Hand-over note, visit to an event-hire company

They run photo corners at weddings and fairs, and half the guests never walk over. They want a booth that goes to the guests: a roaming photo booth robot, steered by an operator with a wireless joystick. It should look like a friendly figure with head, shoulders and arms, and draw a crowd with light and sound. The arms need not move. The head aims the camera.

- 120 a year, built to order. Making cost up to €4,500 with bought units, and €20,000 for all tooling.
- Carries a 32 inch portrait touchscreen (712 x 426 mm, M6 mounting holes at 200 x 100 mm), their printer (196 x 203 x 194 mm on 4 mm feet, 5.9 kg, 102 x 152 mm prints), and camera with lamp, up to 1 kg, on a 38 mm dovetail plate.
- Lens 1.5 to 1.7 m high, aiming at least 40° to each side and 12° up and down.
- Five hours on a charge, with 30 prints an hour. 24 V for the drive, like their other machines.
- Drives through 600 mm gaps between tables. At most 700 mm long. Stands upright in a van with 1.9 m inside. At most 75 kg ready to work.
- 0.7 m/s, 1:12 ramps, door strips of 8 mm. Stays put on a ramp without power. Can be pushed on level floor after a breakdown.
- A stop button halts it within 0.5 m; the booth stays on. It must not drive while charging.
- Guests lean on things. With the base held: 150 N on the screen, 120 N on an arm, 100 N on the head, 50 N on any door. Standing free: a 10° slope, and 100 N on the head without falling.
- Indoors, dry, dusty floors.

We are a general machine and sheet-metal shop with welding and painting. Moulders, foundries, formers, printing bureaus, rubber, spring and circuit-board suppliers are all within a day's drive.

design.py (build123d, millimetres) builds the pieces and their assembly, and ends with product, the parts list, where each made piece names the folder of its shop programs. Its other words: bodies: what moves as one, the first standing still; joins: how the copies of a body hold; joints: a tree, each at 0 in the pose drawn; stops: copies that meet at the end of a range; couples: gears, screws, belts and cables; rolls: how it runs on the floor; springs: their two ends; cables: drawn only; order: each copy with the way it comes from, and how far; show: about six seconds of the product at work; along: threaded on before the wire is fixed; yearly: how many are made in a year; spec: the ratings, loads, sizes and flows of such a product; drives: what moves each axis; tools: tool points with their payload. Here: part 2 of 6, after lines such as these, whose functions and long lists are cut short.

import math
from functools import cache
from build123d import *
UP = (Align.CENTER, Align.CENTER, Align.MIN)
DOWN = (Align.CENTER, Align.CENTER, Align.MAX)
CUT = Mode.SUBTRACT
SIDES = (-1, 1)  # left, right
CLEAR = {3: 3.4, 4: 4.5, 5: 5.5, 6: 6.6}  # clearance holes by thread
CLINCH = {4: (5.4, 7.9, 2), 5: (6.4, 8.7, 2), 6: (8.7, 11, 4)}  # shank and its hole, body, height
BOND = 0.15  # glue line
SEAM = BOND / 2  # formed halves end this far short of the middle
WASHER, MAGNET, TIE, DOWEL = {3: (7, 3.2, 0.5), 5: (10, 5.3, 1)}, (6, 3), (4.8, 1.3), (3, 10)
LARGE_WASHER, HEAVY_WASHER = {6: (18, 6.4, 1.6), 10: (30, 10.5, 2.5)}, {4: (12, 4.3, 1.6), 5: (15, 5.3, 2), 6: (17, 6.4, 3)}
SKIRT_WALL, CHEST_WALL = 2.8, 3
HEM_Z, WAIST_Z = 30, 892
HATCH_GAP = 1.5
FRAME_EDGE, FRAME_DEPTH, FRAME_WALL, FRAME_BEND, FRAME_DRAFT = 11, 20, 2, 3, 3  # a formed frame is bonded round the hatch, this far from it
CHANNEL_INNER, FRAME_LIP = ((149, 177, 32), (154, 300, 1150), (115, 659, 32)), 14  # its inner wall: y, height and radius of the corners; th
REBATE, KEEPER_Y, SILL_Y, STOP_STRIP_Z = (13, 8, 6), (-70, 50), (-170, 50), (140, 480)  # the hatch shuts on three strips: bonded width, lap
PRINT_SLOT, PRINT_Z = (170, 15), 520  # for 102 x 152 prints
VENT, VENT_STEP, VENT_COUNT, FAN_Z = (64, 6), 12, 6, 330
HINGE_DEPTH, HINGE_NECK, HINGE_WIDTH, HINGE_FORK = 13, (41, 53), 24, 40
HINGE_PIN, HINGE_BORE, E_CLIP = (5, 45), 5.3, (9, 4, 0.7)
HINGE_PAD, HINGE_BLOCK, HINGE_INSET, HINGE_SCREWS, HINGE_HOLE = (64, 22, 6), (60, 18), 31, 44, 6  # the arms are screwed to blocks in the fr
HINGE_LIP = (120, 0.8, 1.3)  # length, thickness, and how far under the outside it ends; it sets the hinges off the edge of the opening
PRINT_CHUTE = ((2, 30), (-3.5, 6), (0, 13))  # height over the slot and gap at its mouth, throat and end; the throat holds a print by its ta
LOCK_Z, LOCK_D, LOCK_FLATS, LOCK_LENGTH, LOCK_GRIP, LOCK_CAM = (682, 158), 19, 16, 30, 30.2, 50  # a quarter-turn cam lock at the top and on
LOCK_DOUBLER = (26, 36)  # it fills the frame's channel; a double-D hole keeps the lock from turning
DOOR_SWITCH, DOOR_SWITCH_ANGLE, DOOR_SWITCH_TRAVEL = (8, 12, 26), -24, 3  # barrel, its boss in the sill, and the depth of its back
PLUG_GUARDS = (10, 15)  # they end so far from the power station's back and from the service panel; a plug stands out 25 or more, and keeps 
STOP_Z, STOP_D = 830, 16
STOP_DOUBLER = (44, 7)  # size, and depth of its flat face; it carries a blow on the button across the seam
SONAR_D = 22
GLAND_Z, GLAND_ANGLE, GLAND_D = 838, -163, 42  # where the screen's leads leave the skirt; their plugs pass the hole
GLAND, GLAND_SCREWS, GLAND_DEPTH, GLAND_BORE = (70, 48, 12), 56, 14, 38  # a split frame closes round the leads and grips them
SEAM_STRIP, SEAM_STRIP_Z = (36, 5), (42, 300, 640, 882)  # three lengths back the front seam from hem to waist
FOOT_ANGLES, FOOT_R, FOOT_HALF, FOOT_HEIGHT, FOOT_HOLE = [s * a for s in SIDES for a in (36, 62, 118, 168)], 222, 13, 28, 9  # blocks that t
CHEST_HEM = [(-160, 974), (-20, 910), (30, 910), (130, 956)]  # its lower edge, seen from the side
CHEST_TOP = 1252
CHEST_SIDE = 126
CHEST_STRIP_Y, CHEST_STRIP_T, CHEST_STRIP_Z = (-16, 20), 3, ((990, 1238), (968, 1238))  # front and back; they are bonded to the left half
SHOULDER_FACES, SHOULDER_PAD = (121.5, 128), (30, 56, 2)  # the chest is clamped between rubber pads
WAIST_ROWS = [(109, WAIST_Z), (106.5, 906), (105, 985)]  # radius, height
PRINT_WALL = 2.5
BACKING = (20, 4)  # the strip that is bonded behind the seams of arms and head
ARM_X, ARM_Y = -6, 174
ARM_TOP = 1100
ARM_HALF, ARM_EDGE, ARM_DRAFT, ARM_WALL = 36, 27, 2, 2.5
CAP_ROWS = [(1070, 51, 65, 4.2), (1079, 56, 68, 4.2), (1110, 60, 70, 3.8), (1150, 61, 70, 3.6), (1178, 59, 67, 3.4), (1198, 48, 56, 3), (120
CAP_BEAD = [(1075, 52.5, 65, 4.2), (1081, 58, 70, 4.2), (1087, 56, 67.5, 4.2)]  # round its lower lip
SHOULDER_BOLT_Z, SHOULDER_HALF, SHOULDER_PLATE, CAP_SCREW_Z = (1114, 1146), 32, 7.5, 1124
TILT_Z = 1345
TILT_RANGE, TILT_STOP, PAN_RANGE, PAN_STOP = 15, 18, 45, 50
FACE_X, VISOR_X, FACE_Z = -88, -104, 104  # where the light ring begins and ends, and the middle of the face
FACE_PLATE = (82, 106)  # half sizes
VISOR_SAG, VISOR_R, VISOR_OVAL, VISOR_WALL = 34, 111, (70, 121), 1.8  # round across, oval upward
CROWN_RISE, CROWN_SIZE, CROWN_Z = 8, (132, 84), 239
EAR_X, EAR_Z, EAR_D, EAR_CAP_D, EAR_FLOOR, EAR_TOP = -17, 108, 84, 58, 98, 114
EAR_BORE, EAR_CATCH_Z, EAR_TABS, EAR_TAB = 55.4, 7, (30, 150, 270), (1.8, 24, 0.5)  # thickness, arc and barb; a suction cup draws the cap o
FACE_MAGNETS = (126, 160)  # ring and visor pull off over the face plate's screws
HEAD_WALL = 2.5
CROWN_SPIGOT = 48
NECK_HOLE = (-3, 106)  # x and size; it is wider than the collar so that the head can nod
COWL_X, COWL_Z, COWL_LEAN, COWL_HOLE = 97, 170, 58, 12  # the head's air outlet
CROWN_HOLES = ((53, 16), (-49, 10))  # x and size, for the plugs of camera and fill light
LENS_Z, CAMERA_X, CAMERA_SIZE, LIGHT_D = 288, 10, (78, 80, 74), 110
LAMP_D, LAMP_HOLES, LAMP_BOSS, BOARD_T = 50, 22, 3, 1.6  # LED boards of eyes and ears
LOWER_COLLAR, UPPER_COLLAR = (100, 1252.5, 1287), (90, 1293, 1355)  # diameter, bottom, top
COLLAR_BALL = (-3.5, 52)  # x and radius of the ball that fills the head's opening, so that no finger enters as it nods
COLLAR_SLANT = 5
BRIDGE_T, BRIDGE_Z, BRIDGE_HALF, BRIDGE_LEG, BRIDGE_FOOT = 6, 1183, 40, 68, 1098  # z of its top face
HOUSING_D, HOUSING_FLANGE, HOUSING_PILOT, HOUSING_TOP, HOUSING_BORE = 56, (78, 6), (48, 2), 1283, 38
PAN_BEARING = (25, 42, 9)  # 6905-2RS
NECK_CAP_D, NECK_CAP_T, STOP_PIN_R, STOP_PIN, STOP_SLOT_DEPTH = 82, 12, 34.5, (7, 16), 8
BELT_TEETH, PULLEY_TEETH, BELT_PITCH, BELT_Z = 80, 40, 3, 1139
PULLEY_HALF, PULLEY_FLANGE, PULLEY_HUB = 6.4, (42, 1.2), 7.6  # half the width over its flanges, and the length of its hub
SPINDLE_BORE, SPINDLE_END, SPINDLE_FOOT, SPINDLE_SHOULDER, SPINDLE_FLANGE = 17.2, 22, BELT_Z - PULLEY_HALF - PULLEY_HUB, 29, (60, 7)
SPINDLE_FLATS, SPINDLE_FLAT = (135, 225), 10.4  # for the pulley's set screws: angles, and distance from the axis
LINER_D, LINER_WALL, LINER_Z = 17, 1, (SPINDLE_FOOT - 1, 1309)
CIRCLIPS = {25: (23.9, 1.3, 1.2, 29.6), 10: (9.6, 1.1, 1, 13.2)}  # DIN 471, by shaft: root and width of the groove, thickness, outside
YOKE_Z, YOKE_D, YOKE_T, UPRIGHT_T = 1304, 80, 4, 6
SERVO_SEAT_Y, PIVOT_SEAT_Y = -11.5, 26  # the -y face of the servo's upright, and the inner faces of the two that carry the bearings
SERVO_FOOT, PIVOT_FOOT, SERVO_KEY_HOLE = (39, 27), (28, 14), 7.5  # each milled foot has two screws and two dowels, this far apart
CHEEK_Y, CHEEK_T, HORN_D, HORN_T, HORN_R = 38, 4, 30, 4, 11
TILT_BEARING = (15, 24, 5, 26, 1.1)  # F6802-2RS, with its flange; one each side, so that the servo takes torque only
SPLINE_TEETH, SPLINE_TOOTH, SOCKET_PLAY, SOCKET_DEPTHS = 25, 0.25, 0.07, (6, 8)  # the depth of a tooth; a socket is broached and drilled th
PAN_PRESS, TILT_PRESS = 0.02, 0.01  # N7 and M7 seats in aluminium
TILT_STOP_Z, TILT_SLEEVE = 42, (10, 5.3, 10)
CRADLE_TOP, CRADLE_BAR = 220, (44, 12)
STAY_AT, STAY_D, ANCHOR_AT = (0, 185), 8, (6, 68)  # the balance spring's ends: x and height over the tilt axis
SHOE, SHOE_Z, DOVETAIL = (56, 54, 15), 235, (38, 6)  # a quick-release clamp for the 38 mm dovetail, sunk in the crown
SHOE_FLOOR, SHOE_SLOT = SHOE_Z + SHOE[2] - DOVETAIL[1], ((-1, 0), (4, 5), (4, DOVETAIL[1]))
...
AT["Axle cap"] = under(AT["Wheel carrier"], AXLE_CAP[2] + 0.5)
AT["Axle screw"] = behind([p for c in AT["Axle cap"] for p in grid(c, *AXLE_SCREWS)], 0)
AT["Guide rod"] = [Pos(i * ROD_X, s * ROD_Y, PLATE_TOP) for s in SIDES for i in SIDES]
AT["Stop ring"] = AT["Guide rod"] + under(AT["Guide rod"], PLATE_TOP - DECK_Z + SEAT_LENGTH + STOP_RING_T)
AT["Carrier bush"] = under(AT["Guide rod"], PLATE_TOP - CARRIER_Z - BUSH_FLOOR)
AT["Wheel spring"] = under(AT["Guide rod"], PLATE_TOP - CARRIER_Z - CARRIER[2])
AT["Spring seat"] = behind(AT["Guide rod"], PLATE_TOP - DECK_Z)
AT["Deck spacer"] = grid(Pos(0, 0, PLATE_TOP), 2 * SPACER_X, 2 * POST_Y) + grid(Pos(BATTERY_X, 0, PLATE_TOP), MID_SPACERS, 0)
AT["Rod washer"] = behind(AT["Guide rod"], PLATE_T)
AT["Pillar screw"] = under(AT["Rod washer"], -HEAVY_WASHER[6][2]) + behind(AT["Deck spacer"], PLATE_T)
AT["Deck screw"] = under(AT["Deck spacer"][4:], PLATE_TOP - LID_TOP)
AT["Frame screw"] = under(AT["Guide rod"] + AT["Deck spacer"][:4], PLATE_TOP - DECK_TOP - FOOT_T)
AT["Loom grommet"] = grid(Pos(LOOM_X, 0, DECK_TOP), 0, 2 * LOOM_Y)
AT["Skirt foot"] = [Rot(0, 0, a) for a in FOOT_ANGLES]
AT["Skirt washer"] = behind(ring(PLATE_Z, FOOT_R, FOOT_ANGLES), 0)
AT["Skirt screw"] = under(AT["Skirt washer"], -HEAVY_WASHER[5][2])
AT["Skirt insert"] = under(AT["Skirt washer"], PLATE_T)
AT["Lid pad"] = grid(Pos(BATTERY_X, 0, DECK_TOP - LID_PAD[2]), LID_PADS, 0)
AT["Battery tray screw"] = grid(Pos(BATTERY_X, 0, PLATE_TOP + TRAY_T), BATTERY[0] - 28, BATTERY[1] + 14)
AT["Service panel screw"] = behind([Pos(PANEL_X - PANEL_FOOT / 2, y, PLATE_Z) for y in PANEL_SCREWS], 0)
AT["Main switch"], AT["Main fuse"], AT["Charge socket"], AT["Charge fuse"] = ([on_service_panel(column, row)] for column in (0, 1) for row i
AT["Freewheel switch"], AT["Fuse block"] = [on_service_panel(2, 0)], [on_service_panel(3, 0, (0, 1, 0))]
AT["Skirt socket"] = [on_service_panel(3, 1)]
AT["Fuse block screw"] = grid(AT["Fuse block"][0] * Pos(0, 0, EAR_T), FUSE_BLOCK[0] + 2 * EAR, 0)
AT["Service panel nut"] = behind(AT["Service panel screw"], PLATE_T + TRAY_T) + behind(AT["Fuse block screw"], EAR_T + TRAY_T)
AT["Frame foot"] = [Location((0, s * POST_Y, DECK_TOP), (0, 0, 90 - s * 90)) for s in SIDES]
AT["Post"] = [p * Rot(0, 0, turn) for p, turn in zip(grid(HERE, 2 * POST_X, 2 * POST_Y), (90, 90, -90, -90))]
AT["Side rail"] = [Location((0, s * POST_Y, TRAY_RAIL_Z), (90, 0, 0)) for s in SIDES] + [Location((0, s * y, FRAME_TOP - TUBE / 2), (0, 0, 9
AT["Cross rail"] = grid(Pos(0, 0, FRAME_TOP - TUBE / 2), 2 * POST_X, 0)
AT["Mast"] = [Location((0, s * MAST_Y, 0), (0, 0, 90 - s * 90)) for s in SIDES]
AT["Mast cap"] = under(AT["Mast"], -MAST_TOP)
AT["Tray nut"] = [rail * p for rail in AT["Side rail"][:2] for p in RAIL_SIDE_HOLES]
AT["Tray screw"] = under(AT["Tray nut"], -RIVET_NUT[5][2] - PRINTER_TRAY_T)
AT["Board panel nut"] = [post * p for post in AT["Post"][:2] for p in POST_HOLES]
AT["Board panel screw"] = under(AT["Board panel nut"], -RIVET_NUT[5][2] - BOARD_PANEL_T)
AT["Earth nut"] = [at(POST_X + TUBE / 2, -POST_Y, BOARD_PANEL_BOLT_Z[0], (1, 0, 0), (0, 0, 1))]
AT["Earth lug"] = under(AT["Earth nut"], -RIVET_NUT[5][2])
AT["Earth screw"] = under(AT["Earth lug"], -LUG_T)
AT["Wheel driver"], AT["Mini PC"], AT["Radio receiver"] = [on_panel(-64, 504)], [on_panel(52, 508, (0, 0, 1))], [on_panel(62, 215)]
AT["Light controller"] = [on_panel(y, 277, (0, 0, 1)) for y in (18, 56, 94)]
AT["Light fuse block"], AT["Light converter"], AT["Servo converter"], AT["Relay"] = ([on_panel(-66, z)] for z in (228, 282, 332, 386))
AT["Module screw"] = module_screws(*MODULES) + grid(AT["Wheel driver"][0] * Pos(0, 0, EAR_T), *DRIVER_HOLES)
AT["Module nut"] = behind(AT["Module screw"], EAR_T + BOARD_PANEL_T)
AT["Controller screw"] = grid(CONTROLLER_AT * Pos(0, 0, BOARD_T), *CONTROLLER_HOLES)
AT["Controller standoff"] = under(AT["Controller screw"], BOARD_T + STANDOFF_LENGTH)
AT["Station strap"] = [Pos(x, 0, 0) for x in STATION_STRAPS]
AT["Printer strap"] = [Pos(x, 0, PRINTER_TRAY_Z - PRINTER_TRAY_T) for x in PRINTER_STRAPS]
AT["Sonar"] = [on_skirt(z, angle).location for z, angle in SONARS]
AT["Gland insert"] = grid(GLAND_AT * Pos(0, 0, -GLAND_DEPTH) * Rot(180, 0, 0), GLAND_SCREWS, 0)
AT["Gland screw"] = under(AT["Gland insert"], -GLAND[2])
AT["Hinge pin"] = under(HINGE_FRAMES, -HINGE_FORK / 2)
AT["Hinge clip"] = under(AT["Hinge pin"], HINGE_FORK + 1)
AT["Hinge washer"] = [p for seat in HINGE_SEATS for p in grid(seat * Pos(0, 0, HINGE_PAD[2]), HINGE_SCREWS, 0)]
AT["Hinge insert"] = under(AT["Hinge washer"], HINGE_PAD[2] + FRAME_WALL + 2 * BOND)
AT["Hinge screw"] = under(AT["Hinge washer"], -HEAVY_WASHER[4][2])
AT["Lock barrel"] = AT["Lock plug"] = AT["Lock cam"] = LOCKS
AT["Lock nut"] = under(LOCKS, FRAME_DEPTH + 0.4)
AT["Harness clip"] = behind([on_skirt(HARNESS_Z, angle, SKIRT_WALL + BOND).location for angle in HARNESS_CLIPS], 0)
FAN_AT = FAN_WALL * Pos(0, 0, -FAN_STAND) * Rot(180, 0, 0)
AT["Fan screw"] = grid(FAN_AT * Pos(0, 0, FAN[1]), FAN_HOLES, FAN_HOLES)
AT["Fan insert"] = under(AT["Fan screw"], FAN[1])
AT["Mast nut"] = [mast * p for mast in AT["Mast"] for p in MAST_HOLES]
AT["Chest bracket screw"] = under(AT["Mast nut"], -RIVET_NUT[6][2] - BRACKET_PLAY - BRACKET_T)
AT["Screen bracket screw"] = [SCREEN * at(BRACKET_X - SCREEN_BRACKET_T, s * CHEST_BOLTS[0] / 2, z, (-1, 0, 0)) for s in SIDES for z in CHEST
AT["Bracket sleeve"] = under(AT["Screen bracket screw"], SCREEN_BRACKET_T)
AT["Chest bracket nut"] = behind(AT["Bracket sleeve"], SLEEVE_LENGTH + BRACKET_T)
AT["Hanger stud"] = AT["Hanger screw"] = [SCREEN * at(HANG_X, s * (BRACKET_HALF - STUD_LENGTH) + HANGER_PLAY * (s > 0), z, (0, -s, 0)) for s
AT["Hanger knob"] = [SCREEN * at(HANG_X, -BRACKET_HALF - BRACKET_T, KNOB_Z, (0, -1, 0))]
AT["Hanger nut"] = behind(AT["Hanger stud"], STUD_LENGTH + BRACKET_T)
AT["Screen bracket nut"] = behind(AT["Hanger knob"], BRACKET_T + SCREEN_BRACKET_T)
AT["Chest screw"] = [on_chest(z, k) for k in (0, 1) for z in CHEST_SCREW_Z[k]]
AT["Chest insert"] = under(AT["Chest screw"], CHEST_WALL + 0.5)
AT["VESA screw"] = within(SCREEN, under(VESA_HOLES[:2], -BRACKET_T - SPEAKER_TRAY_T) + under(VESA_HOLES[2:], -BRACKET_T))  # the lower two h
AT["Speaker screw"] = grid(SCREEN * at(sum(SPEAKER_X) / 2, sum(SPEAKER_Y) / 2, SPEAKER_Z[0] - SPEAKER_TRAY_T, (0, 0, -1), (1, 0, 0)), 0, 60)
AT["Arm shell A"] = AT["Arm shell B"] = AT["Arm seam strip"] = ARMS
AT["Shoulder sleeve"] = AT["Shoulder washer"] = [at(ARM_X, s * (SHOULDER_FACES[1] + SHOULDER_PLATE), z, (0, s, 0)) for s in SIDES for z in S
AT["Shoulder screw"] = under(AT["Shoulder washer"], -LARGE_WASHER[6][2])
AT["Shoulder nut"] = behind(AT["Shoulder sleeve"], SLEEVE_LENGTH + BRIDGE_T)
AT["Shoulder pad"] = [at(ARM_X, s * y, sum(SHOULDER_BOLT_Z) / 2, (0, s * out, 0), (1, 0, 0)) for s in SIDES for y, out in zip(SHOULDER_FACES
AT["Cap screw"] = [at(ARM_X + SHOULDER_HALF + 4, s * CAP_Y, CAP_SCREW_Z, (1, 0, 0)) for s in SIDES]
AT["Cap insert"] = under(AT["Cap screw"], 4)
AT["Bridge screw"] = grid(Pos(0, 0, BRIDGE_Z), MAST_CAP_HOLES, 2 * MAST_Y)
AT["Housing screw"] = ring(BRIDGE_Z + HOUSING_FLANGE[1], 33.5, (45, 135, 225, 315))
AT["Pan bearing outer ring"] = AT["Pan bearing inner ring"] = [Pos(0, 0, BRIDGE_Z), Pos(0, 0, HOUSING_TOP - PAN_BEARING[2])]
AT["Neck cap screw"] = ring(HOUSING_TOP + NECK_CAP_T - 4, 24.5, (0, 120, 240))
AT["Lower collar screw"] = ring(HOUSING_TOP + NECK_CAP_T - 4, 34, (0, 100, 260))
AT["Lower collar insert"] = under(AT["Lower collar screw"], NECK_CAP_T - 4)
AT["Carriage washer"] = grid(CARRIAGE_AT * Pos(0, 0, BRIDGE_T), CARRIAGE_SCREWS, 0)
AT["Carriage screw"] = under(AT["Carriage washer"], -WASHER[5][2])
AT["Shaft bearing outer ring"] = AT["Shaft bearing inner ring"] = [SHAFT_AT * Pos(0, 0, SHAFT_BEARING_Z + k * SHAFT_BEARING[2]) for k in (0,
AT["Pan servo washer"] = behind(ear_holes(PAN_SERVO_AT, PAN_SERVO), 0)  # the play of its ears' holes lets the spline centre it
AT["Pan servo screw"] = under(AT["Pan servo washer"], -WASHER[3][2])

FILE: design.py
AT["Pulley set screw"] = [Rot(0, 0, a) * at(SPINDLE_FLAT + 6, 0, SPINDLE_FOOT + 3.8, (1, 0, 0)) for a in SPINDLE_FLATS]
AT["Pulley washer"] = behind([SHAFT_AT * Pos(0, 0, SHAFT_FOOT)], 0)
AT["Pulley screw"] = under(AT["Pulley washer"], -HEAVY_WASHER[5][2])
AT["Yoke screw"] = ring(YOKE_Z + YOKE_T, 25, (40, 140, 220, 320))
AT["Upper collar screw"] = ring(YOKE_Z + YOKE_T, 35.5, (0, 155, 205))
AT["Upper collar insert"] = under(AT["Upper collar screw"], YOKE_T)
AT["Pivot upright"] = [Rot(0, 0, 180), HERE]
UPRIGHT_FEET = [(Pos(0, SERVO_SEAT_Y + UPRIGHT_T / 2, YOKE_Z), SERVO_FOOT), *((Pos(0, s * (PIVOT_SEAT_Y + UPRIGHT_T / 2), YOKE_Z), PIVOT_FOOT) for s in SIDES)]
AT["Upright screw"], AT["Upright dowel"] = (behind([p for place, spans in UPRIGHT_FEET for p in grid(place, spans[k], 0)], -k * DOWEL[1]) for k in (0, 1))
AT["Tilt servo screw"] = ear_holes(TILT_SERVO_AT * Pos(0, 0, TILT_SERVO["ear"]), TILT_SERVO)
AT["Spring anchor"] = [at(ANCHOR_AT[0], SERVO_SEAT_Y + 20, TILT_Z + ANCHOR_AT[1], (0, 1, 0))]
AT["Anchor nut"] = under(AT["Spring anchor"], 20 - UPRIGHT_T)
AT["Pan stop pin"] = [Pos(-STOP_PIN_R, 0, YOKE_Z)]
AT["Pan stop screw"] = under(AT["Pan stop pin"], -YOKE_T)
AT["Tilt bearing inner ring"] = AT["Tilt bearing outer ring"] = [p * PIVOT_AT * Pos(0, 0, TILT_BEARING[4] - TILT_BEARING[2]) for p in AT["Pivot upright"]]
AT["Tilt stop sleeve"] = [p * PIVOT_AT * Pos(0, -TILT_STOP_Z, 0) for p in AT["Pivot upright"]]
AT["Tilt stop screw"] = under(AT["Tilt stop sleeve"], -TILT_SLEEVE[2])
AT["Cradle cheek"] = [HEAD * Pos(0, y, 0) for y in (-CHEEK_Y - CHEEK_T, CHEEK_Y)]
CHEEK_FACES = [HEAD * at(0, s * (CHEEK_Y + CHEEK_T), 0, (0, s, 0), (1, 0, 0)) for s in SIDES]
AT["Tilt hub"], AT["Tilt pivot"] = ([p] for p in under(CHEEK_FACES, CHEEK_Y + CHEEK_T - PIVOT_SEAT_Y - UPRIGHT_T))
HORN_HOLES = ring(0, HORN_R, (45, 135, 225, 315))
BAR_HOLES = [(x, CRADLE_TOP - CRADLE_BAR[1] / 2) for x in (-14, 14)]
AT["Horn screw"] = [face * p for face in CHEEK_FACES for p in HORN_HOLES]
AT["Cradle screw"] = [HEAD * at(x, s * (CHEEK_Y + CHEEK_T), z, (0, s, 0)) for s in SIDES for x, z in (*BAR_HOLES, STAY_AT)]
SHOE_HOLES = grid(Pos(0, 0, SHOE_FLOOR), 30, 20)
CAMERA_SCREW_AT = at(CAMERA_X, 0, SHOE_FLOOR, (0, 0, -1))
AT["Shoe screw"] = within(HEAD, SHOE_HOLES)
SHOE_CLAMP = at(0, SHOE[1] / 2, (SHOE_Z + SHOE_FLOOR) / 2, (0, 1, 0))
FACE_HOLES = grid(at(FACE_X - PRINT_WALL, 0, FACE_Z, (-1, 0, 0), (0, 1, 0)), 92, 140)
AT["Face screw"] = within(HEAD, FACE_HOLES)
AT["Face insert"] = under(AT["Face screw"], PRINT_WALL)
MAGNET_SEATS = grid(at(FACE_X - BOND, 0, FACE_Z, (-1, 0, 0), (0, 1, 0)), *FACE_MAGNETS)
AT["Ring magnet"], AT["Frame magnet"] = within(HEAD, MAGNET_SEATS), within(HEAD, under(MAGNET_SEATS, MAGNET[1]))
AT["Ear plate"] = AT["Ear ring"] = AT["Ear cap"] = within(HEAD, EARS)
AT["LED board"] = within(HEAD, under(EARS + EYES, -LAMP_BOSS))
AT["LED board screw"] = [p for board in AT["LED board"] for p in grid(board * Pos(0, 0, BOARD_T), LAMP_HOLES, 0)]


# ---- Shells
@cache
def make_skirt_half(side):
    with BuildPart() as half:
        add(skirt_body())
        add(skirt_body(SKIRT_WALL), mode=CUT)
        block((-300, 300), (-300, -SEAM), (HEM_Z, WAIST_Z - BOND), Mode.INTERSECT)
        extrude(Plane.XZ * hatch_outline(HATCH_GAP), 300, both=True, mode=CUT)
        if side > 0:
            mirror(about=Plane.XZ, mode=Mode.REPLACE)
        for place, d in skirt_holes(side):
            bores(under([place], -5), d, 15)
    return half.part


def skirt_holes(side):
    holes = [(STOP, STOP_D + 0.2), (GLAND_AT, GLAND_D), *((p, SONAR_D) for p in AT["Sonar"])]
    return [(place, d) for place, d in holes if place.position.Y * side > -0.01]


def make_skirt_left():
    return make_skirt_half(-1)


def make_skirt_right():
    return make_skirt_half(1)


@cache
def hatch_slots():
    """Print slot and vents, seen from behind: y and height."""
    with BuildSketch() as slots:
        with Locations((0, PRINT_Z)):
            SlotOverall(*PRINT_SLOT)
        with Locations((0, FAN_Z)), GridLocations(0, VENT_STEP, 1, VENT_COUNT):
            SlotOverall(*VENT)
    return slots.sketch


def make_hatch():
    with BuildPart() as hatch:
        add(skirt_body())
        add(skirt_body(SKIRT_WALL), mode=CUT)
        extrude(Plane.XZ * hatch_outline(), 300, both=True, mode=Mode.INTERSECT)
        extrude(Plane.YZ * hatch_slots(), 300, mode=CUT)
        bores(under(LOCKS, -5), LOCK_D + 0.2, 15)
    return hatch.part


def lining(thickness=0):
    """Trims the part being built to the skirt's inside, and to that thickness if one is given."""
    add(skirt_body(SKIRT_WALL + BOND), mode=Mode.INTERSECT)
    if thickness:
        add(skirt_body(SKIRT_WALL + BOND + thickness), mode=CUT)


def make_skirt_foot():
    """Its tail runs down to the hem and hooks under it, which sets its height."""
    inner, across = FOOT_R - 14, (-FOOT_HALF, FOOT_HALF)
    with BuildPart() as tail:
        block((PLATE_R + 3, 280), across, (HEM_Z - BOND, PLATE_TOP + 1))
        lining(2 * PRINT_WALL)
    with BuildPart() as foot:
        block((inner, 280), across, (PLATE_TOP, PLATE_TOP + FOOT_HEIGHT))
        block((inner, 252), (-15, 15), (PLATE_TOP + 14, PLATE_TOP + FOOT_HEIGHT), CUT)
        block((FOOT_R + 12, 252), (-9, 9), (PLATE_TOP + 4, PLATE_TOP + 20), CUT)
        lining()
        add(tail.part)
        block((PLATE_R + 4, PLATE_R + 9), across, (HEM_Z - BOND - 1.5, HEM_Z - BOND))
        insert_holes(behind([Pos(FOOT_R, 0, PLATE_TOP)], 0), 5)
    return foot.part


def seam_strip(k):
    width, t = SEAM_STRIP
    with BuildPart() as strip:
        block((-280, -90), (-width / 2, width / 2), (SEAM_STRIP_Z[k] + 0.5, SEAM_STRIP_Z[k + 1] - 0.5))
        lining(t)
    return strip.part


def make_lower_seam_strip():
    return seam_strip(0)


def make_seam_strip():
    return seam_strip(1)


def make_upper_seam_strip():
    """It carries the gland's seat, whose rim lines the hole in the skirt."""
    with BuildPart() as rim:
        bosses(under([GLAND_AT], -2), GLAND_D - 2 * BOND, GLAND_DEPTH)
        add(skirt_body(), mode=Mode.INTERSECT)
    with BuildPart() as strip:
        with BuildSketch(Plane(GLAND_AT)):
            RectangleRounded(GLAND[0] + 2, GLAND[1] + 2, 8)
        extrude(amount=-GLAND_DEPTH)
        lining()
        add([seam_strip(2), rim.part])
        bores(under([GLAND_AT], -2), GLAND_BORE, GLAND_DEPTH + 2)
        insert_holes(AT["Gland insert"], 4)
    return strip.part


def rebate(ys, zs, lock=None):
    """A length of strip behind the opening's edge; by a lock it has a keeper, whose ramps the cam rides up from either side."""
    bonded, lap, t = REBATE
    with BuildPart() as strip:
        add(skirt_body(SKIRT_WALL + BOND))
        add(skirt_body(SKIRT_WALL + BOND + t), mode=CUT)
        for gap, mode in ((HATCH_GAP + bonded, Mode.INTERSECT), (-lap, CUT)):
            extrude(Plane.XZ * hatch_outline(gap), 300, both=True, mode=mode)
        block((0, 300), ys, zs, Mode.INTERSECT)
        if lock:
            with BuildSketch(Plane(lock * Plane.YZ.offset(LOCK_CAM - 13).location)):
                Polygon(*((s * y, z) for s in SIDES for y, z in ((25, -SKIRT_WALL - t), (25, 2 - LOCK_GRIP), (11, 0.1 - LOCK_GRIP))[::-s]), align=None)
            extrude(amount=bonded - 2)
    return strip.part


def make_hatch_keeper():
    return rebate(KEEPER_Y, (LOCK_Z[0], WAIST_Z), LOCKS[0])


def make_hatch_stop():
    return rebate((-300, 0), STOP_STRIP_Z)


def make_hatch_sill():
    """It carries the door switch too."""
    barrel, boss, _ = DOOR_SWITCH
    with BuildPart() as sill:
        add(rebate(SILL_Y, (PLATE_TOP, STOP_STRIP_Z[0]), LOCKS[1]))
        with Locations(DOOR_SWITCH_AT * Pos(0, 0, -1)):
            Box(boss, boss + 2, boss - 1, align=DOWN)
        bores(under([DOOR_SWITCH_AT], -1), barrel + 2 * BOND, boss + 2)
    return sill.part


def make_button_doubler():
    size, depth = STOP_DOUBLER
    with BuildPart() as doubler:
        with BuildSketch(Plane(STOP)):
            RectangleRounded(size, size, 8)
            Circle(STOP_D / 2 + 0.2, mode=CUT)
        extrude(amount=-depth)
        lining()
    return doubler.part


def double_d(play):
    with BuildSketch() as section:
        Circle((LOCK_D + play) / 2)
        Rectangle(2 * LOCK_D, LOCK_FLATS + play, mode=Mode.INTERSECT)
    return section.sketch


def make_hatch_frame():
    with BuildPart() as frame:
        add(frame_body(0))
        add(frame_body(FRAME_WALL), mode=CUT)
        extrude(Plane.XZ * hatch_outline(-FRAME_EDGE), 300, both=True, mode=Mode.INTERSECT)
        extrude(Plane.YZ * frame_outline(FRAME_LIP), 300, dir=(1, 0, 0), mode=CUT)
        for place, d in frame_holes():
            bores([place], d, 3 * FRAME_WALL)
    return frame.part


def frame_holes():
    """From the hatch's side of its channel."""
    return [(p, LOCK_D + 1) for p in under(LOCKS, FRAME_DEPTH - 2 * FRAME_WALL)] + [(p, 6) for p in behind(AT["Hinge insert"], FRAME_WALL)]


def in_channel():
    """Trims the part being built to the room between hatch and frame."""
    lining(FRAME_DEPTH - FRAME_WALL - SKIRT_WALL - 2 * BOND)


def lock_doubler(k):
    with BuildPart() as doubler:
        with BuildSketch(Plane(LOCKS[k])):
            RectangleRounded(*LOCK_DOUBLER, 8)
            add(double_d(0.3), mode=CUT)
        extrude(amount=-FRAME_DEPTH)
        in_channel()
    return doubler.part


def make_lock_doubler():
    return lock_doubler(0)


def make_lower_lock_doubler():
    return lock_doubler(1)


def hinge_block(k):
    with BuildPart() as body:
        with BuildSketch(Plane(HINGE_SEATS[k])):
            RectangleRounded(*HINGE_BLOCK, 4)
        extrude(amount=-FRAME_DEPTH)
        in_channel()
        bores(under(AT["Hinge insert"][2 * k : 2 * k + 2], -1), 5, 11)
    return body.part


def make_lower_hinge_block():
    return hinge_block(0)


def make_upper_hinge_block():
    return hinge_block(1)


def make_hinge_arm(k):
    """A swan neck: it swings round the skirt's edge, and ends in a pad on the hatch's frame."""
    (inner, outer), (length, width, t) = HINGE_NECK, HINGE_PAD
    crook = Vector(0, -(inner + outer) / 2).rotate(Axis.Z, -20)
    end = (HINGE_FRAMES[k].inverse() * HINGE_SEATS[k] * Pos(0, 0, t + 2)).position
    with BuildPart() as arm:
        with Locations(HINGE_SEATS[k] * Pos(0, 0, t)):
            Box(length, width, t + 1, align=DOWN)
        add(skirt_body(FRAME_DEPTH + 0.02), mode=Mode.INTERSECT)
        with BuildSketch(Plane(HINGE_FRAMES[k])):
            Circle(outer)
            Circle(inner, mode=CUT)
            Polygon((0, 0), (-2 * outer, 0), tuple(2 * crook), align=None, mode=Mode.INTERSECT)
            with Locations((-(inner + outer) / 4, 0)):
                SlotCenterToCenter((inner + outer) / 2, outer - inner)
            SlotCenterPoint((crook + Vector(end.X, end.Y)) / 2, crook, outer - inner + 2)
            Circle(6.5)
            Circle(HINGE_BORE / 2, mode=CUT)
        extrude(amount=HINGE_WIDTH / 2, both=True)
        bores(AT["Hinge washer"][2 * k : 2 * k + 2], HINGE_HOLE, t + 1)
    return arm.part


def make_hinge_rail():
    """Both forks in one piece, so that their holes are in line."""
    (length, lip, inset), span = HINGE_LIP, (PIVOTS[1].origin - PIVOTS[0].origin).length
    middle = HINGE_FRAMES[0] * Pos(0, 0, span / 2)
    with BuildPart() as edge:
        with Locations(middle * Pos(0, -25, 0)):
            Box(70, 60, length)
        add(skirt_body(inset), mode=Mode.INTERSECT)
        add(skirt_body(SKIRT_WALL + 1), mode=CUT)
        extrude(Plane.XZ * hatch_outline(HATCH_GAP - BOND), 300, both=True, mode=Mode.INTERSECT)
    with BuildPart() as rail:
        with Locations(middle * Pos(0, 11, 0)):
            Box(70, 32, span - HINGE_FORK + 6)
        with Locations(middle * Pos(0, -25, 0)):
            Box(70, 60, length + 4)
        lining(REBATE[2])
        add(edge.part)
        extrude(Plane.XZ * hatch_outline(HATCH_GAP - BOND - lip), 300, both=True, mode=CUT)
        add([hinge_fork(k) for k in (0, 1)])
    return rail.part


def hinge_fork(k):
    with BuildPart() as fork:
        with Locations(HINGE_FRAMES[k] * Pos(6, 11, 0)):
            Box(26, 38, HINGE_FORK)
            with Locations((-7, -8, 0)):
                Box(17, 24, HINGE_WIDTH + 0.6, mode=CUT)
        lining()
        bores(AT["Hinge pin"][k : k + 1], HINGE_BORE, HINGE_FORK)
    return fork.part


def make_lower_hinge_arm():
    return make_hinge_arm(0)


def make_upper_hinge_arm():
    return make_hinge_arm(1)


def make_print_chute():
    width, mouth = PRINT_SLOT[0] - PRINT_SLOT[1], PRINTER_X + PRINTER[0] / 2 + 4
    with BuildPart() as chute:
        block((mouth, 260), (-width / 2 - 20, width / 2 + 20), (PRINT_Z - 22, PRINT_Z + 22))
        lining(PRINT_WALL)
        for grow, mode in ((2 * PRINT_WALL, Mode.ADD), (0, CUT)):  # a funnel from the printer's mouth; its floor ends over the slot's edge
            loft([Plane.YZ.offset(x) * Pos(0, PRINT_Z + z) * Face.make_rect(width + grow, h + grow) for x, (z, h) in zip((mouth - (mode == CUT), 182, 240), PRINT_CHUTE)], ruled=True, mode=mode)
        lining()
    return chute.part


def make_fan_duct():
    with BuildPart() as duct:
        with BuildSketch(Plane(FAN_AT)):
            RectangleRounded(FAN[0] + 8, FAN[0] + 8, 8)
            Circle(FAN[0] / 2 - 1, mode=CUT)
        extrude(amount=-FAN_STAND)
        lining()
        bores(AT["Fan insert"], 4, 7)
    return duct.part


def make_plug_guard():
    """It stands before the power station's charging inlet."""
    tip, y, z = STATION_X + STATION[0] / 2 + PLUG_GUARDS[0], 70.5, LID_TOP + 158.5
    with BuildPart() as guard:
        block((tip, 260), (y - 18, y + 18), (z - 20, z + 20))
        lining(PRINT_WALL)
        block((tip, 260), (y - 8, y + 8), (z - 8, z + 8))
        lining()
    return guard.part


def make_lower_plug_guard():
    """It stands on the hatch's frame, and reaches round the lower lock's cam to the battery's charge socket."""
    place = AT["Charge socket"][0].position
    tip, y, z = PANEL_X + TRAY_T + PLUG_GUARDS[1], place.Y, place.Z
    with BuildPart() as guard:
        block((tip, 260), (y + 20, y + 40), (z - 6, z + 14))
        block((tip, 228), (y - 6, y + 21), (z - 6, z + 6))
        add(skirt_body(FRAME_DEPTH + BOND), mode=Mode.INTERSECT)
    return guard.part


@cache
def chest_band(low, high):
    """What lies between two heights over the chest's lower edge."""
    return Plane.XZ * Face(Wire.make_polygon([(x, z + low) for x, z in CHEST_HEM] + [(x, min(z + high, CHEST_TOP)) for x, z in CHEST_HEM[::-1]]))


def make_waist():
    spigot = WAIST_ROWS[0][0] - SKIRT_WALL - 1.2
    with BuildPart() as waist:
        add(chest_body(CHEST_WALL + 0.6))  # a lip closes the chest from below
        extrude(chest_band(1, 4), 200, both=True, mode=Mode.INTERSECT)
        revolve(turned([(0, WAIST_Z - 8), (spigot, WAIST_Z - 8), (spigot, WAIST_ROWS[0][1]), *WAIST_ROWS, (0, WAIST_ROWS[-1][1])]), Axis.Z)
        extrude(chest_band(9, 200), 200, both=True, mode=CUT)
        revolve(turned([(0, WAIST_Z - 9), (spigot - PRINT_WALL, WAIST_Z - 9), (spigot - PRINT_WALL, WAIST_Z + 6), *((r - PRINT_WALL, z) for r, z in WAIST_ROWS[1:]), (0, WAIST_ROWS[-1][1])]), Axis.Z, mode=CUT)
    return waist.part


def chest_holes(side):
    places = under(AT["Shoulder sleeve"], SHOULDER_PLATE + SHOULDER_PAD[2]) + under(AT["Bracket sleeve"], 3)
    return [(place, SLEEVE_D + 2) for place in places if place.position.Y * side > 0]


@cache
def make_chest_half(side):
    with BuildPart() as half:
        add(chest_body())
        add(chest_body(CHEST_WALL), mode=CUT)
        extrude(Pos(0, -SEAM) * chest_band(0, 400), 200, dir=(0, -1, 0), mode=Mode.INTERSECT)
        if side > 0:
            mirror(about=Plane.XZ, mode=Mode.REPLACE)
        for place, d in chest_holes(side):
            bores(under([place], -3), d, 14)
        if side > 0:
            with Locations(*AT["Chest screw"]):
                CounterSinkHole(CLEAR[3] / 2, 3.45, 6, counter_sink_angle=90)
    return half.part


def make_chest_left():
    return make_chest_half(-1)


def make_chest_right():
    return make_chest_half(1)


def chest_strip(k):
    inserts = [p for p in AT["Chest insert"] if p.position.X * SIDES[k] > 0]
    with BuildPart() as room:
        add(chest_body(CHEST_WALL + BOND + CHEST_STRIP_T))
        bores(under(inserts, -2), 9, 11)
    with BuildPart() as strip:
        block((SIDES[k] * 30, SIDES[k] * 160), CHEST_STRIP_Y, CHEST_STRIP_Z[k])
        add(chest_body(CHEST_WALL + BOND), mode=Mode.INTERSECT)
        add(room.part, mode=CUT)
        bores(under(inserts, -2), 4, 11)
    return strip.part


def make_front_chest_strip():
    return chest_strip(0)


def make_back_chest_strip():
    return chest_strip(1)


def mirrored(part):
    with BuildPart() as other:
        add(part)
        mirror(about=Plane.XZ, mode=Mode.REPLACE)
    return other.part


@cache
def make_arm_shell_a():
    """The outer half of the left arm and the inner half of the right."""
    with BuildPart() as shell:
        add(arm_body())
        add(arm_body(ARM_WALL), mode=CUT)
        block((-300, 300), (-100, -SEAM), (700, ARM_TOP), Mode.INTERSECT)
    return shell.part


def make_arm_shell_b():
    return mirrored(make_arm_shell_a())


def make_arm_seam_strip():
    width, t = BACKING
    with BuildPart() as strip:
        add(arm_body(ARM_WALL + BOND))
        add(arm_body(ARM_WALL + BOND + t), mode=CUT)
        block((-300, 300), (-width / 2, 0), (700, ARM_TOP - 30), Mode.INTERSECT)
        mirror(about=Plane.XZ)
    return strip.part

@cache
def make_shoulder_block_left():
    floor, side = ARM_TOP + BOND, -SHOULDER_FACES[1]
    with BuildPart() as spigot:
        add(arm_body(ARM_WALL + BOND))
        block((-100, 100), (-100, 0), (ARM_TOP - 28, floor), Mode.INTERSECT)
        mirror(about=Plane.XZ)
        with BuildSketch(Plane.XY.offset(floor)):
            RectangleRounded(88, 2 * ARM_HALF, ARM_EDGE)
        extrude(amount=4)
        with BuildSketch(Plane.XY.offset(floor)):
            RectangleRounded(76, 58, 22)
        extrude(amount=-30, mode=CUT)
    with BuildPart() as shoulder:
        add(spigot.part.moved(ARMS[0]))
        block((ARM_X - SHOULDER_HALF, ARM_X + SHOULDER_HALF), (side, side - SHOULDER_PLATE), (floor, SHOULDER_BOLT_Z[1] + 14))
        block((ARM_X - SHOULDER_HALF, ARM_X + SHOULDER_HALF), (side, -ARM_Y), (floor, floor + 4))
        with BuildSketch(*[Plane.YZ.offset(x) for x in (ARM_X - SHOULDER_HALF, ARM_X + SHOULDER_HALF - 4)]):  # gussets
            Polygon((side, floor), (side, SHOULDER_BOLT_Z[1] + 14), (side - SHOULDER_PLATE, SHOULDER_BOLT_Z[1] + 14), (-ARM_Y - 12, floor + 4), (-ARM_Y - 12, floor), align=None)
        extrude(amount=4)
        bosses(AT["Cap insert"][:1], 11, 11)
        insert_holes(AT["Cap insert"][:1], 4)
        bores(AT["Shoulder sleeve"][:2], SLEEVE_D + 0.3, SHOULDER_PLATE)
    return shoulder.part


def make_shoulder_pad():
    with BuildPart() as pad:
        with BuildSketch():
            RectangleRounded(*SHOULDER_PAD[:2], 5)
            with GridLocations(0, SHOULDER_BOLT_Z[1] - SHOULDER_BOLT_Z[0], 1, 2):
                Circle(SLEEVE_D / 2 + 0.2, mode=CUT)
        extrude(amount=SHOULDER_PAD[2])
    return pad.part


def make_shoulder_block_right():
    return mirrored(make_shoulder_block_left())


@cache
def make_shoulder_cap_left():
    screw = AT["Cap screw"][:1]
    with BuildPart() as boss:
        bosses(under(screw, -40), 13, 44)
        add(cap_body(1), mode=Mode.INTERSECT)
    with BuildPart() as cap:
        add(cap_body())
        add(cap_loft(CAP_BEAD))
        add(cap_body(2), mode=CUT)
        block((-100, 100), (-250, -CHEST_SIDE - 0.7), (CAP_ROWS[0][0] + 2, 1250), Mode.INTERSECT)
        add(boss.part)
        bores(under(screw, -40), 8.5, 40)
        bores(screw, CLEAR[4], 5)
    return cap.part


def make_shoulder_cap_right():
    return mirrored(make_shoulder_cap_left())


# ---- Head
def head_holes():
    """They lie on the seam: for the crown's spigot, the two leads, the air and the neck."""
    top = [(Pos(x, 0, CROWN_Z), d) for x, d in ((0, CROWN_SPIGOT + 0.6), *CROWN_HOLES)]
    return [*top, (COWL * Pos(0, 0, 10), COWL_HOLE), (at(NECK_HOLE[0], 0, -24, (0, 0, -1)), NECK_HOLE[1])]


@cache
def make_head_shell_left():
    with BuildPart() as half:
        add(head_body())
        add(head_body(HEAD_WALL), mode=CUT)
        block((FACE_X, 120), (-120, -SEAM), (-40, 260), Mode.INTERSECT)
        bores(under(EARS[:1], -20), EAR_D + 2 * BOND, 30)
        for place, d in head_holes():
            bores([place], d, 34)
    return half.part


def make_head_shell_right():
    return mirrored(make_head_shell_left())


def make_head_seam_strip():
    width, t = BACKING
    with BuildPart() as strip:
        block((CROWN_SIZE[0] / 2, 120), (-width / 2 - 1, width / 2 + 1), (-40, 260))
        add(head_body(HEAD_WALL + BOND), mode=Mode.INTERSECT)
        add(head_body(HEAD_WALL + BOND + t), mode=CUT)
        bores(under([COWL], -10), COWL_HOLE, 34)
    return strip.part


def make_head_crown():
    """The shell is bonded under it; its spigot stands on the cradle, and the camera shoe on its top."""
    with BuildPart() as crown:
        add(head_body(-CROWN_RISE))
        with BuildSketch(Plane.XY.offset(180)):
            RectangleRounded(*CROWN_SIZE, 30)
        extrude(amount=CROWN_Z - 180, mode=Mode.INTERSECT)
        add(head_body(-BOND), mode=CUT)
        bosses([Pos(0, 0, CROWN_Z)], CROWN_SPIGOT, CROWN_Z - CRADLE_TOP)
        block((-SHOE[0] / 2 - 0.3, SHOE[0] / 2 + 0.3), (-SHOE[1] / 2 - 0.3, CROWN_SIZE[1]), (SHOE_Z, CROWN_Z), CUT)  # the shoe's seat is open to its knob
        bores(SHOE_HOLES, CLEAR[4], 25)
        for x, d in CROWN_HOLES:
            bores([Pos(x, 0, CROWN_Z)], d, 40)
    return crown.part


def make_face_frame():
    with BuildPart() as room:
        add(head_body(HEAD_WALL + BOND + 2))
        block((-120, FACE_X + PRINT_WALL), (-120, 120), (-40, 260), CUT)
    with BuildPart() as frame:
        add(head_body(HEAD_WALL + BOND))
        block((FACE_X, FACE_X + 10), (-120, 120), (-40, 260), Mode.INTERSECT)
        add(room.part, mode=CUT)
        with BuildSketch(Plane.YZ.offset(FACE_X)):
            with Locations((0, FACE_Z)):
                Ellipse(FACE_PLATE[0] - 20, FACE_PLATE[1] - 24)
        extrude(amount=4, mode=CUT)
        bosses(under(FACE_HOLES, PRINT_WALL), 9, 9)
        insert_holes(under(FACE_HOLES, PRINT_WALL), 3)
        bosses(MAGNET_SEATS, 10, MAGNET[1] + 2)
        bores(MAGNET_SEATS, MAGNET[0] + 0.2, MAGNET[1])
    return frame.part


def make_ear_plate():
    with BuildPart() as plate:
        bosses([HERE], EAR_D, PRINT_WALL)
        lamp_posts([HERE])
    return plate.part


def lamp_posts(seats):
    """Two posts for an LED board, and the window for its plugs."""
    posts = [p for seat in seats for p in grid(seat * Pos(0, 0, LAMP_BOSS), LAMP_HOLES, 0)]
    bosses(posts, 7, 9)
    bores(posts, 2.2, 9)
    with Locations(*seats):
        Box(14, 20, 4, align=DOWN, mode=CUT)


def make_face_plate():
    with BuildPart() as plate:
        with BuildSketch(Plane.YZ.offset(FACE_X)):
            with Locations((0, FACE_Z)):
                Ellipse(*FACE_PLATE)
        extrude(amount=-PRINT_WALL)
        extrude(face_band(-9, -7), 10, dir=(-1, 0, 0))  # the wall that carries the LED strip
        lamp_posts(EYES)
        bores(FACE_HOLES, CLEAR[3], PRINT_WALL)
        bores([at(FACE_X - PRINT_WALL, 0, FACE_Z - 60, (-1, 0, 0))], 12, PRINT_WALL)  # the strip's lead comes through here and through a gap in the wall
        block((VISOR_X, FACE_X - PRINT_WALL), (-4, 4), (0, 20), CUT)
    return plate.part


def face_band(inner, outer):
    with BuildSketch(Plane.YZ.offset(FACE_X - PRINT_WALL)) as band:
        with Locations((0, FACE_Z)):
            Ellipse(*(v + outer for v in FACE_PLATE))
            Ellipse(*(v + inner for v in FACE_PLATE), mode=CUT)
    return band.sketch


def make_face_led_strip():
    with BuildPart() as strip:
        extrude(face_band(-6.9, -5), 8, dir=(-1, 0, 0))
    return strip.part


def make_face_ring():
    with BuildPart() as room:
        add(head_body(2))
        block((-120, VISOR_X + 2), (-120, 120), (-40, 260), CUT)
        bores(behind(MAGNET_SEATS, 0), 16, MAGNET[1] + 2)
    with BuildPart() as light:
        add(head_body())
        block((VISOR_X + BOND, FACE_X - BOND), (-120, 120), (-40, 260), Mode.INTERSECT)
        add(room.part, mode=CUT)
        bores(behind(MAGNET_SEATS, 0), MAGNET[0] + 0.2, MAGNET[1])
        with BuildSketch(Plane.YZ.offset(FACE_X)):  # the magnets' bosses centre it on the face plate
            with Locations((0, FACE_Z)):
                Ellipse(*(v + 0.3 for v in FACE_PLATE))
        extrude(amount=-MAGNET[1] - 3, mode=CUT)
        with BuildSketch(Plane.YZ.offset(VISOR_X)):
            with Locations((0, FACE_Z)):
                Ellipse(FACE_PLATE[0] - 9, FACE_PLATE[1] - 9)
        extrude(amount=3, mode=CUT)
    return light.part


def make_visor():
    with BuildPart() as visor:
        add(visor_body())
        add(visor_body(VISOR_WALL), mode=CUT)
        block((-200, VISOR_X), (-120, 120), (-40, 260), Mode.INTERSECT)
    return visor.part


def make_ear_ring():
    r, hole, h = EAR_D / 2, EAR_CAP_D / 2, EAR_TOP - EAR_FLOOR
    with BuildPart() as ear:
        revolve(turned([(r - 2, 0), (r, 0), (r, h), (hole + BOND, h), (hole + BOND, h - 2), (EAR_BORE / 2, h - 2), (EAR_BORE / 2, EAR_CATCH_Z), (hole + 0.5, EAR_CATCH_Z), (hole + 0.5, h - 3.5), (r - 2, h - 3.5)]), Axis.Z)
        fillet(ear.edges().filter_by(GeomType.CIRCLE).group_by(Axis.Z)[-1].sort_by(SortBy.RADIUS)[-1], 3)
    return ear.part


def make_ear_cap():
    r, h, tab, (t, arc, barb) = EAR_CAP_D / 2, EAR_TOP - EAR_FLOOR, EAR_BORE / 2 - 0.1, EAR_TAB
    with BuildPart() as cap:
        with BuildSketch(Plane.XZ):
            with BuildLine():
                Polyline((0, h + 2), (0, h - 2), (r, h - 2), (r, h))
                TangentArc((0, h + 2), (r, h), tangent=(1, 0))
            make_face()
        revolve(axis=Axis.Z)
        section = turned([(tab - t, h - 2), (tab, h - 2), (tab, EAR_CATCH_Z), (tab + barb, EAR_CATCH_Z - barb), (tab - 0.2, EAR_CATCH_Z - 2.2), (tab - t, EAR_CATCH_Z - 2.2)])
        for angle in EAR_TABS:
            revolve(Rot(0, 0, angle - arc / 2) * section, Axis.Z, arc)
    return cap.part


def make_vent_cowl():
    with BuildPart() as cowl:
        loft([Plane(COWL).offset(z) * Face(Wire([Edge.make_ellipse(a, b)])) for z, a, b in ((-8, 29, 22), (5, 26, 19), (13, 18, 13))])
        add(head_body(-BOND), mode=CUT)
        bores(under([COWL], -15), COWL_HOLE, 25)
    return cowl.part


def make_lower_collar():
    d, bottom, top = LOWER_COLLAR
    r, wall, rim = d / 2, PRINT_WALL, NECK_CAP_D / 2 + 0.3
    with BuildPart() as collar:
        revolve(turned([(r - wall, bottom), (r, bottom), (r, top - 1), (r - 1, top), (rim, top), (rim, HOUSING_TOP), (HOUSING_D / 2 + 0.3, HOUSING_TOP), (HOUSING_D / 2 + 0.3, HOUSING_TOP - 3), (r - wall, HOUSING_TOP - 3)]), Axis.Z)
        bosses(AT["Lower collar insert"], 9, 10)
        insert_holes(AT["Lower collar insert"], 3)
    return collar.part


def make_upper_collar():
    (d, bottom, top), (x, ball) = UPPER_COLLAR, COLLAR_BALL
    r, wall, hole = d / 2, PRINT_WALL, SPINDLE_FLANGE[0] / 2 + 0.5
    with BuildPart() as collar:
        bosses([Pos(0, 0, TILT_Z)], d, TILT_Z - bottom + 6)
        with Locations((x, 0, TILT_Z)):
            Sphere(ball)
            Sphere(ball - wall, mode=CUT)
        bores([Pos(0, 0, TILT_Z)], d - 2 * wall, TILT_Z - bottom + 6)
        block((-d, d), (-d, d), (top, top + ball), CUT)
        revolve(turned([(r - 1, YOKE_Z), (hole, YOKE_Z), (hole, YOKE_Z - 6), (r - 1, YOKE_Z - 6)]), Axis.Z)
        split(bisect_by=Plane(Location((0, 0, bottom), (0, -COLLAR_SLANT, 0))))
        bores(AT["Upper collar insert"], 4, 6)
        bores(AT["Pan stop pin"], STOP_PIN[0] + 3, 6)
    return collar.part


# ---- Neck
def make_shoulder_bridge():
    y, z, play = SHOULDER_FACES[0] - BRIDGE_T / 2, BRIDGE_Z - BRIDGE_T / 2, 2 * BELT_TAKE_UP
    with BuildPart() as bridge:
        extrude(Plane.YZ * folded([(-y, BRIDGE_FOOT), (-y, z), (y, z), (y, BRIDGE_FOOT)], BRIDGE_T), BRIDGE_LEG / 2, both=True)
        with BuildSketch(Plane(CARRIAGE_AT)):
            with Locations((0, 4)):  # the tongue that carries the pan drive
                RectangleRounded(CARRIAGE[0] + 10, CARRIAGE[1] + 22, 6)
        with BuildSketch(Plane.XY.offset(CARRIAGE_TOP)):
            RectangleRounded(2 * BRIDGE_HALF, 2 * MAST_Y + 34, 6)
        extrude(amount=BRIDGE_T)
        with BuildSketch(Plane(CARRIAGE_AT)):
            RectangleRounded(PAN_SERVO["ears"] + 4, PAN_SERVO["width"] + 2 + play, 3)
            with GridLocations(CARRIAGE_SCREWS, 0, 2, 1):
                SlotCenterToCenter(play, CLEAR[5] + 0.5, rotation=90)
        extrude(amount=BRIDGE_T, mode=CUT)
        bores([Pos(0, 0, BRIDGE_Z)], HOUSING_PILOT[0] + 0.2, BRIDGE_T)
        frame_slots(AT["Bridge screw"], 6, BRIDGE_T)
        bores(under(AT["Housing screw"], HOUSING_FLANGE[1]), 4, BRIDGE_T)
        bores(behind(AT["Shoulder nut"], BRIDGE_T), CLINCH[6][0], BRIDGE_T)
    return bridge.part


def make_servo_carriage():
    """Both bearings sit in one bore, under the pocket for the servo's nose."""
    length, width, height = CARRIAGE
    with BuildPart() as carriage:
        with BuildSketch():
            RectangleRounded(length, width, 4)
        extrude(amount=-height)
        with BuildSketch():
            RectangleRounded(*CARRIAGE_POCKET[:2], 3.5)
        extrude(amount=-CARRIAGE_POCKET[2], mode=CUT)
        bores([CARRIAGE_BORE], SHAFT_BEARING[1] - TILT_PRESS, height - SHAFT_SEAT[1])
        bores([CARRIAGE_BORE], SHAFT_SEAT[0], height)
        bores([CARRIAGE_BORE], *CARRIAGE_LEAD)
        tapped(grid(HERE, CARRIAGE_SCREWS, 0), 5, 12)
        tapped(grid(HERE, *PAN_SERVO["holes"]), 3, 8)
    return carriage.part


def spline_outline(servo, play=0):
    tip = (servo["spline"] + play) / 2
    return [tuple(Vector(tip - SPLINE_TOOTH * (k % 2), 0).rotate(Axis.Z, 180 * k / SPLINE_TEETH))[:2] for k in range(2 * SPLINE_TEETH)]


def socket_bore(servo):
    return servo["spline"] - 2 * SPLINE_TOOTH + 0.05


def spline_socket(place, servo):
    """Broached for a servo's 25 teeth, in a hole with room for the chips; the spline slides in it, and passes on torque only."""
    bores([place], socket_bore(servo), SOCKET_DEPTHS[1])
    with BuildSketch(Plane(place)) as section:
        Polygon(*spline_outline(servo, SOCKET_PLAY), align=None)
    extrude(section.sketch, -SOCKET_DEPTHS[0], mode=CUT)


def circlip_groove(d, z):
    """From z upward."""
    root, width, _, outside = CIRCLIPS[d]
    revolve(turned([(root / 2, z), (outside / 2, z), (outside / 2, z + width), (root / 2, z + width)]), Axis.Z, mode=CUT)


def shaft_profile():
    """Radius and height, from the clutch's end up; the pulley runs on the lower part."""
    r, flange, face = SHAFT_BEARING[0] / 2, CLUTCH_FACE[0] / 2, BELT_Z + PULLEY_HALF + CLUTCH_FACE[2]
    return [(r - 0.5, SHAFT_FOOT), (r - 0.02, SHAFT_FOOT + 0.5), (r - 0.02, face), (flange, face), (flange, face + 3), (SHAFT_SHOULDER / 2, face + 3), (SHAFT_SHOULDER / 2, SHAFT_BEARING_Z), (r, SHAFT_BEARING_Z), (r, SHAFT_TOP - 0.5), (r - 0.5, SHAFT_TOP)]


def make_pulley_shaft():
    with BuildPart() as shaft:
        revolve(turned([(0, SHAFT_FOOT), *shaft_profile(), (0, SHAFT_TOP)]), Axis.Z)
        circlip_groove(SHAFT_BEARING[0], SHAFT_BEARING_Z + 2 * SHAFT_BEARING[2])
        spline_socket(Location((0, 0, SHAFT_TOP), (0, 0, 90)), PAN_SERVO)
        tapped(behind([Pos(0, 0, SHAFT_FOOT)], 0), 5, 13)
    return shaft.part


def housing_profile():
    """Radius and height, from the top down to the flange."""
    r, (flange, t) = HOUSING_D / 2, HOUSING_FLANGE
    return [(r - 0.5, HOUSING_TOP), (r, HOUSING_TOP - 0.5), (r, BRIDGE_Z + t), (flange / 2, BRIDGE_Z + t), (flange / 2, BRIDGE_Z)]


def pilot_profile():
    """It centres the housing in the bridge; from its end up to the flange's rim."""
    r, end = HOUSING_PILOT[0] / 2, BRIDGE_Z - HOUSING_PILOT[1]
    return [(r - 0.5, end), (r, end + 0.5), (r, BRIDGE_Z), (HOUSING_FLANGE[0] / 2, BRIDGE_Z)]


def bearing_seat(face, inward, mouth=0):
    r, depth, start = (PAN_BEARING[1] - PAN_PRESS) / 2, inward * PAN_BEARING[2], face - inward * mouth
    return [(r + 0.5, start), (r, start + inward * 0.5), (r, face + depth), (HOUSING_BORE / 2, face + depth)]


def make_neck_housing():
    t = HOUSING_FLANGE[1]
    with BuildPart() as housing:
        revolve(turned([*housing_profile(), *pilot_profile()[-2::-1], *bearing_seat(BRIDGE_Z, 1, HOUSING_PILOT[1]), *bearing_seat(HOUSING_TOP, -1)[::-1]]), Axis.Z)
        bores(AT["Housing screw"], CLEAR[4], t)
        tapped(under(AT["Neck cap screw"], NECK_CAP_T - 4), 3, 9)
    return housing.part


def spindle_profile():
    """Radius and height, from the pulley's end up to the flange."""
    end, r, w = SPINDLE_END / 2, PAN_BEARING[0] / 2, PAN_BEARING[2]
    flange, t = SPINDLE_FLANGE
    return [(end - 0.5, SPINDLE_FOOT), (end, SPINDLE_FOOT + 0.5), (end, BELT_Z + PULLEY_HALF), (r - 0.5, BELT_Z + PULLEY_HALF), (r, BELT_Z + PULLEY_HALF + 0.5), (r, HOUSING_TOP), (SPINDLE_SHOULDER / 2, HOUSING_TOP), (SPINDLE_SHOULDER / 2, YOKE_Z - t), (flange / 2, YOKE_Z - t), (flange / 2, YOKE_Z)]


def make_neck_spindle():
    bore = SPINDLE_BORE / 2
    with BuildPart() as spindle:
        revolve(turned([(bore, SPINDLE_FOOT), *spindle_profile(), (bore, YOKE_Z)]), Axis.Z)
        circlip_groove(PAN_BEARING[0], BRIDGE_Z - CIRCLIPS[PAN_BEARING[0]][1])
        bores(under(AT["Yoke screw"], YOKE_T), 4, SPINDLE_FLANGE[1])
        with Locations(*ring(SPINDLE_FOOT, SPINDLE_FLAT + 2, SPINDLE_FLATS)):
            Box(4, 12, PULLEY_HUB, align=UP, mode=CUT)
    return spindle.part


def make_spindle_liner():
    """It keeps the loom off the spindle's edges, and centres the yoke."""
    return sleeve(LINER_D, LINER_D - 2 * LINER_WALL, LINER_Z[1] - LINER_Z[0])


def pan_arc():
    return Edge.make_circle(STOP_PIN_R, start_angle=180 - PAN_STOP + 0.9, end_angle=180 + PAN_STOP - 0.9)


def pan_slot():
    with BuildSketch() as slot:
        SlotArc(pan_arc(), STOP_PIN[0] + 1)
    return slot.sketch


def make_neck_cap():
    """It holds the upper bearing, stops the pan and is the dark band between the collars."""
    screws = AT["Neck cap screw"] + AT["Lower collar screw"]
    with BuildPart() as cap:
        with BuildSketch(Plane.XY.offset(HOUSING_TOP)):
            Circle(NECK_CAP_D / 2)
            Circle(HOUSING_BORE / 2, mode=CUT)
        extrude(amount=NECK_CAP_T)
        extrude(Plane.XY.offset(HOUSING_TOP + NECK_CAP_T) * pan_slot(), STOP_SLOT_DEPTH, dir=(0, 0, -1), mode=CUT)
        bores(under(screws, -4), 6.5, 4)
        bores(screws, CLEAR[3], NECK_CAP_T)
    return cap.part


def make_yoke_base():
    with BuildPart() as base:
        bosses([Pos(0, 0, YOKE_Z + YOKE_T)], YOKE_D, YOKE_T)
        bores([Pos(0, 0, YOKE_Z + YOKE_T)], LINER_D + 0.3, YOKE_T)
        bores(AT["Yoke screw"] + AT["Pan stop screw"], CLEAR[4], YOKE_T)
        bores(AT["Upper collar screw"], CLEAR[3], YOKE_T)
        bores(under(AT["Upright dowel"], -DOWEL[1]), DOWEL[0], YOKE_T)
        with Locations(*AT["Upright screw"]):
            CounterSinkHole(CLEAR[3] / 2, 3.45, counter_sink_angle=90)
    return base.part


def upright_foot(k):
    """The places of an upright's screws and of its dowels, on its milled foot."""
    return [under(AT[name][2 * k : 2 * k + 2], depth) for name, depth in (("Upright screw", YOKE_T), ("Upright dowel", YOKE_T - DOWEL[1]))]


def foot_holes(k):
    screws, dowels = upright_foot(k)
    tapped(screws, 3, 9)
    bores(dowels, DOWEL[0], DOWEL[1] - 2)
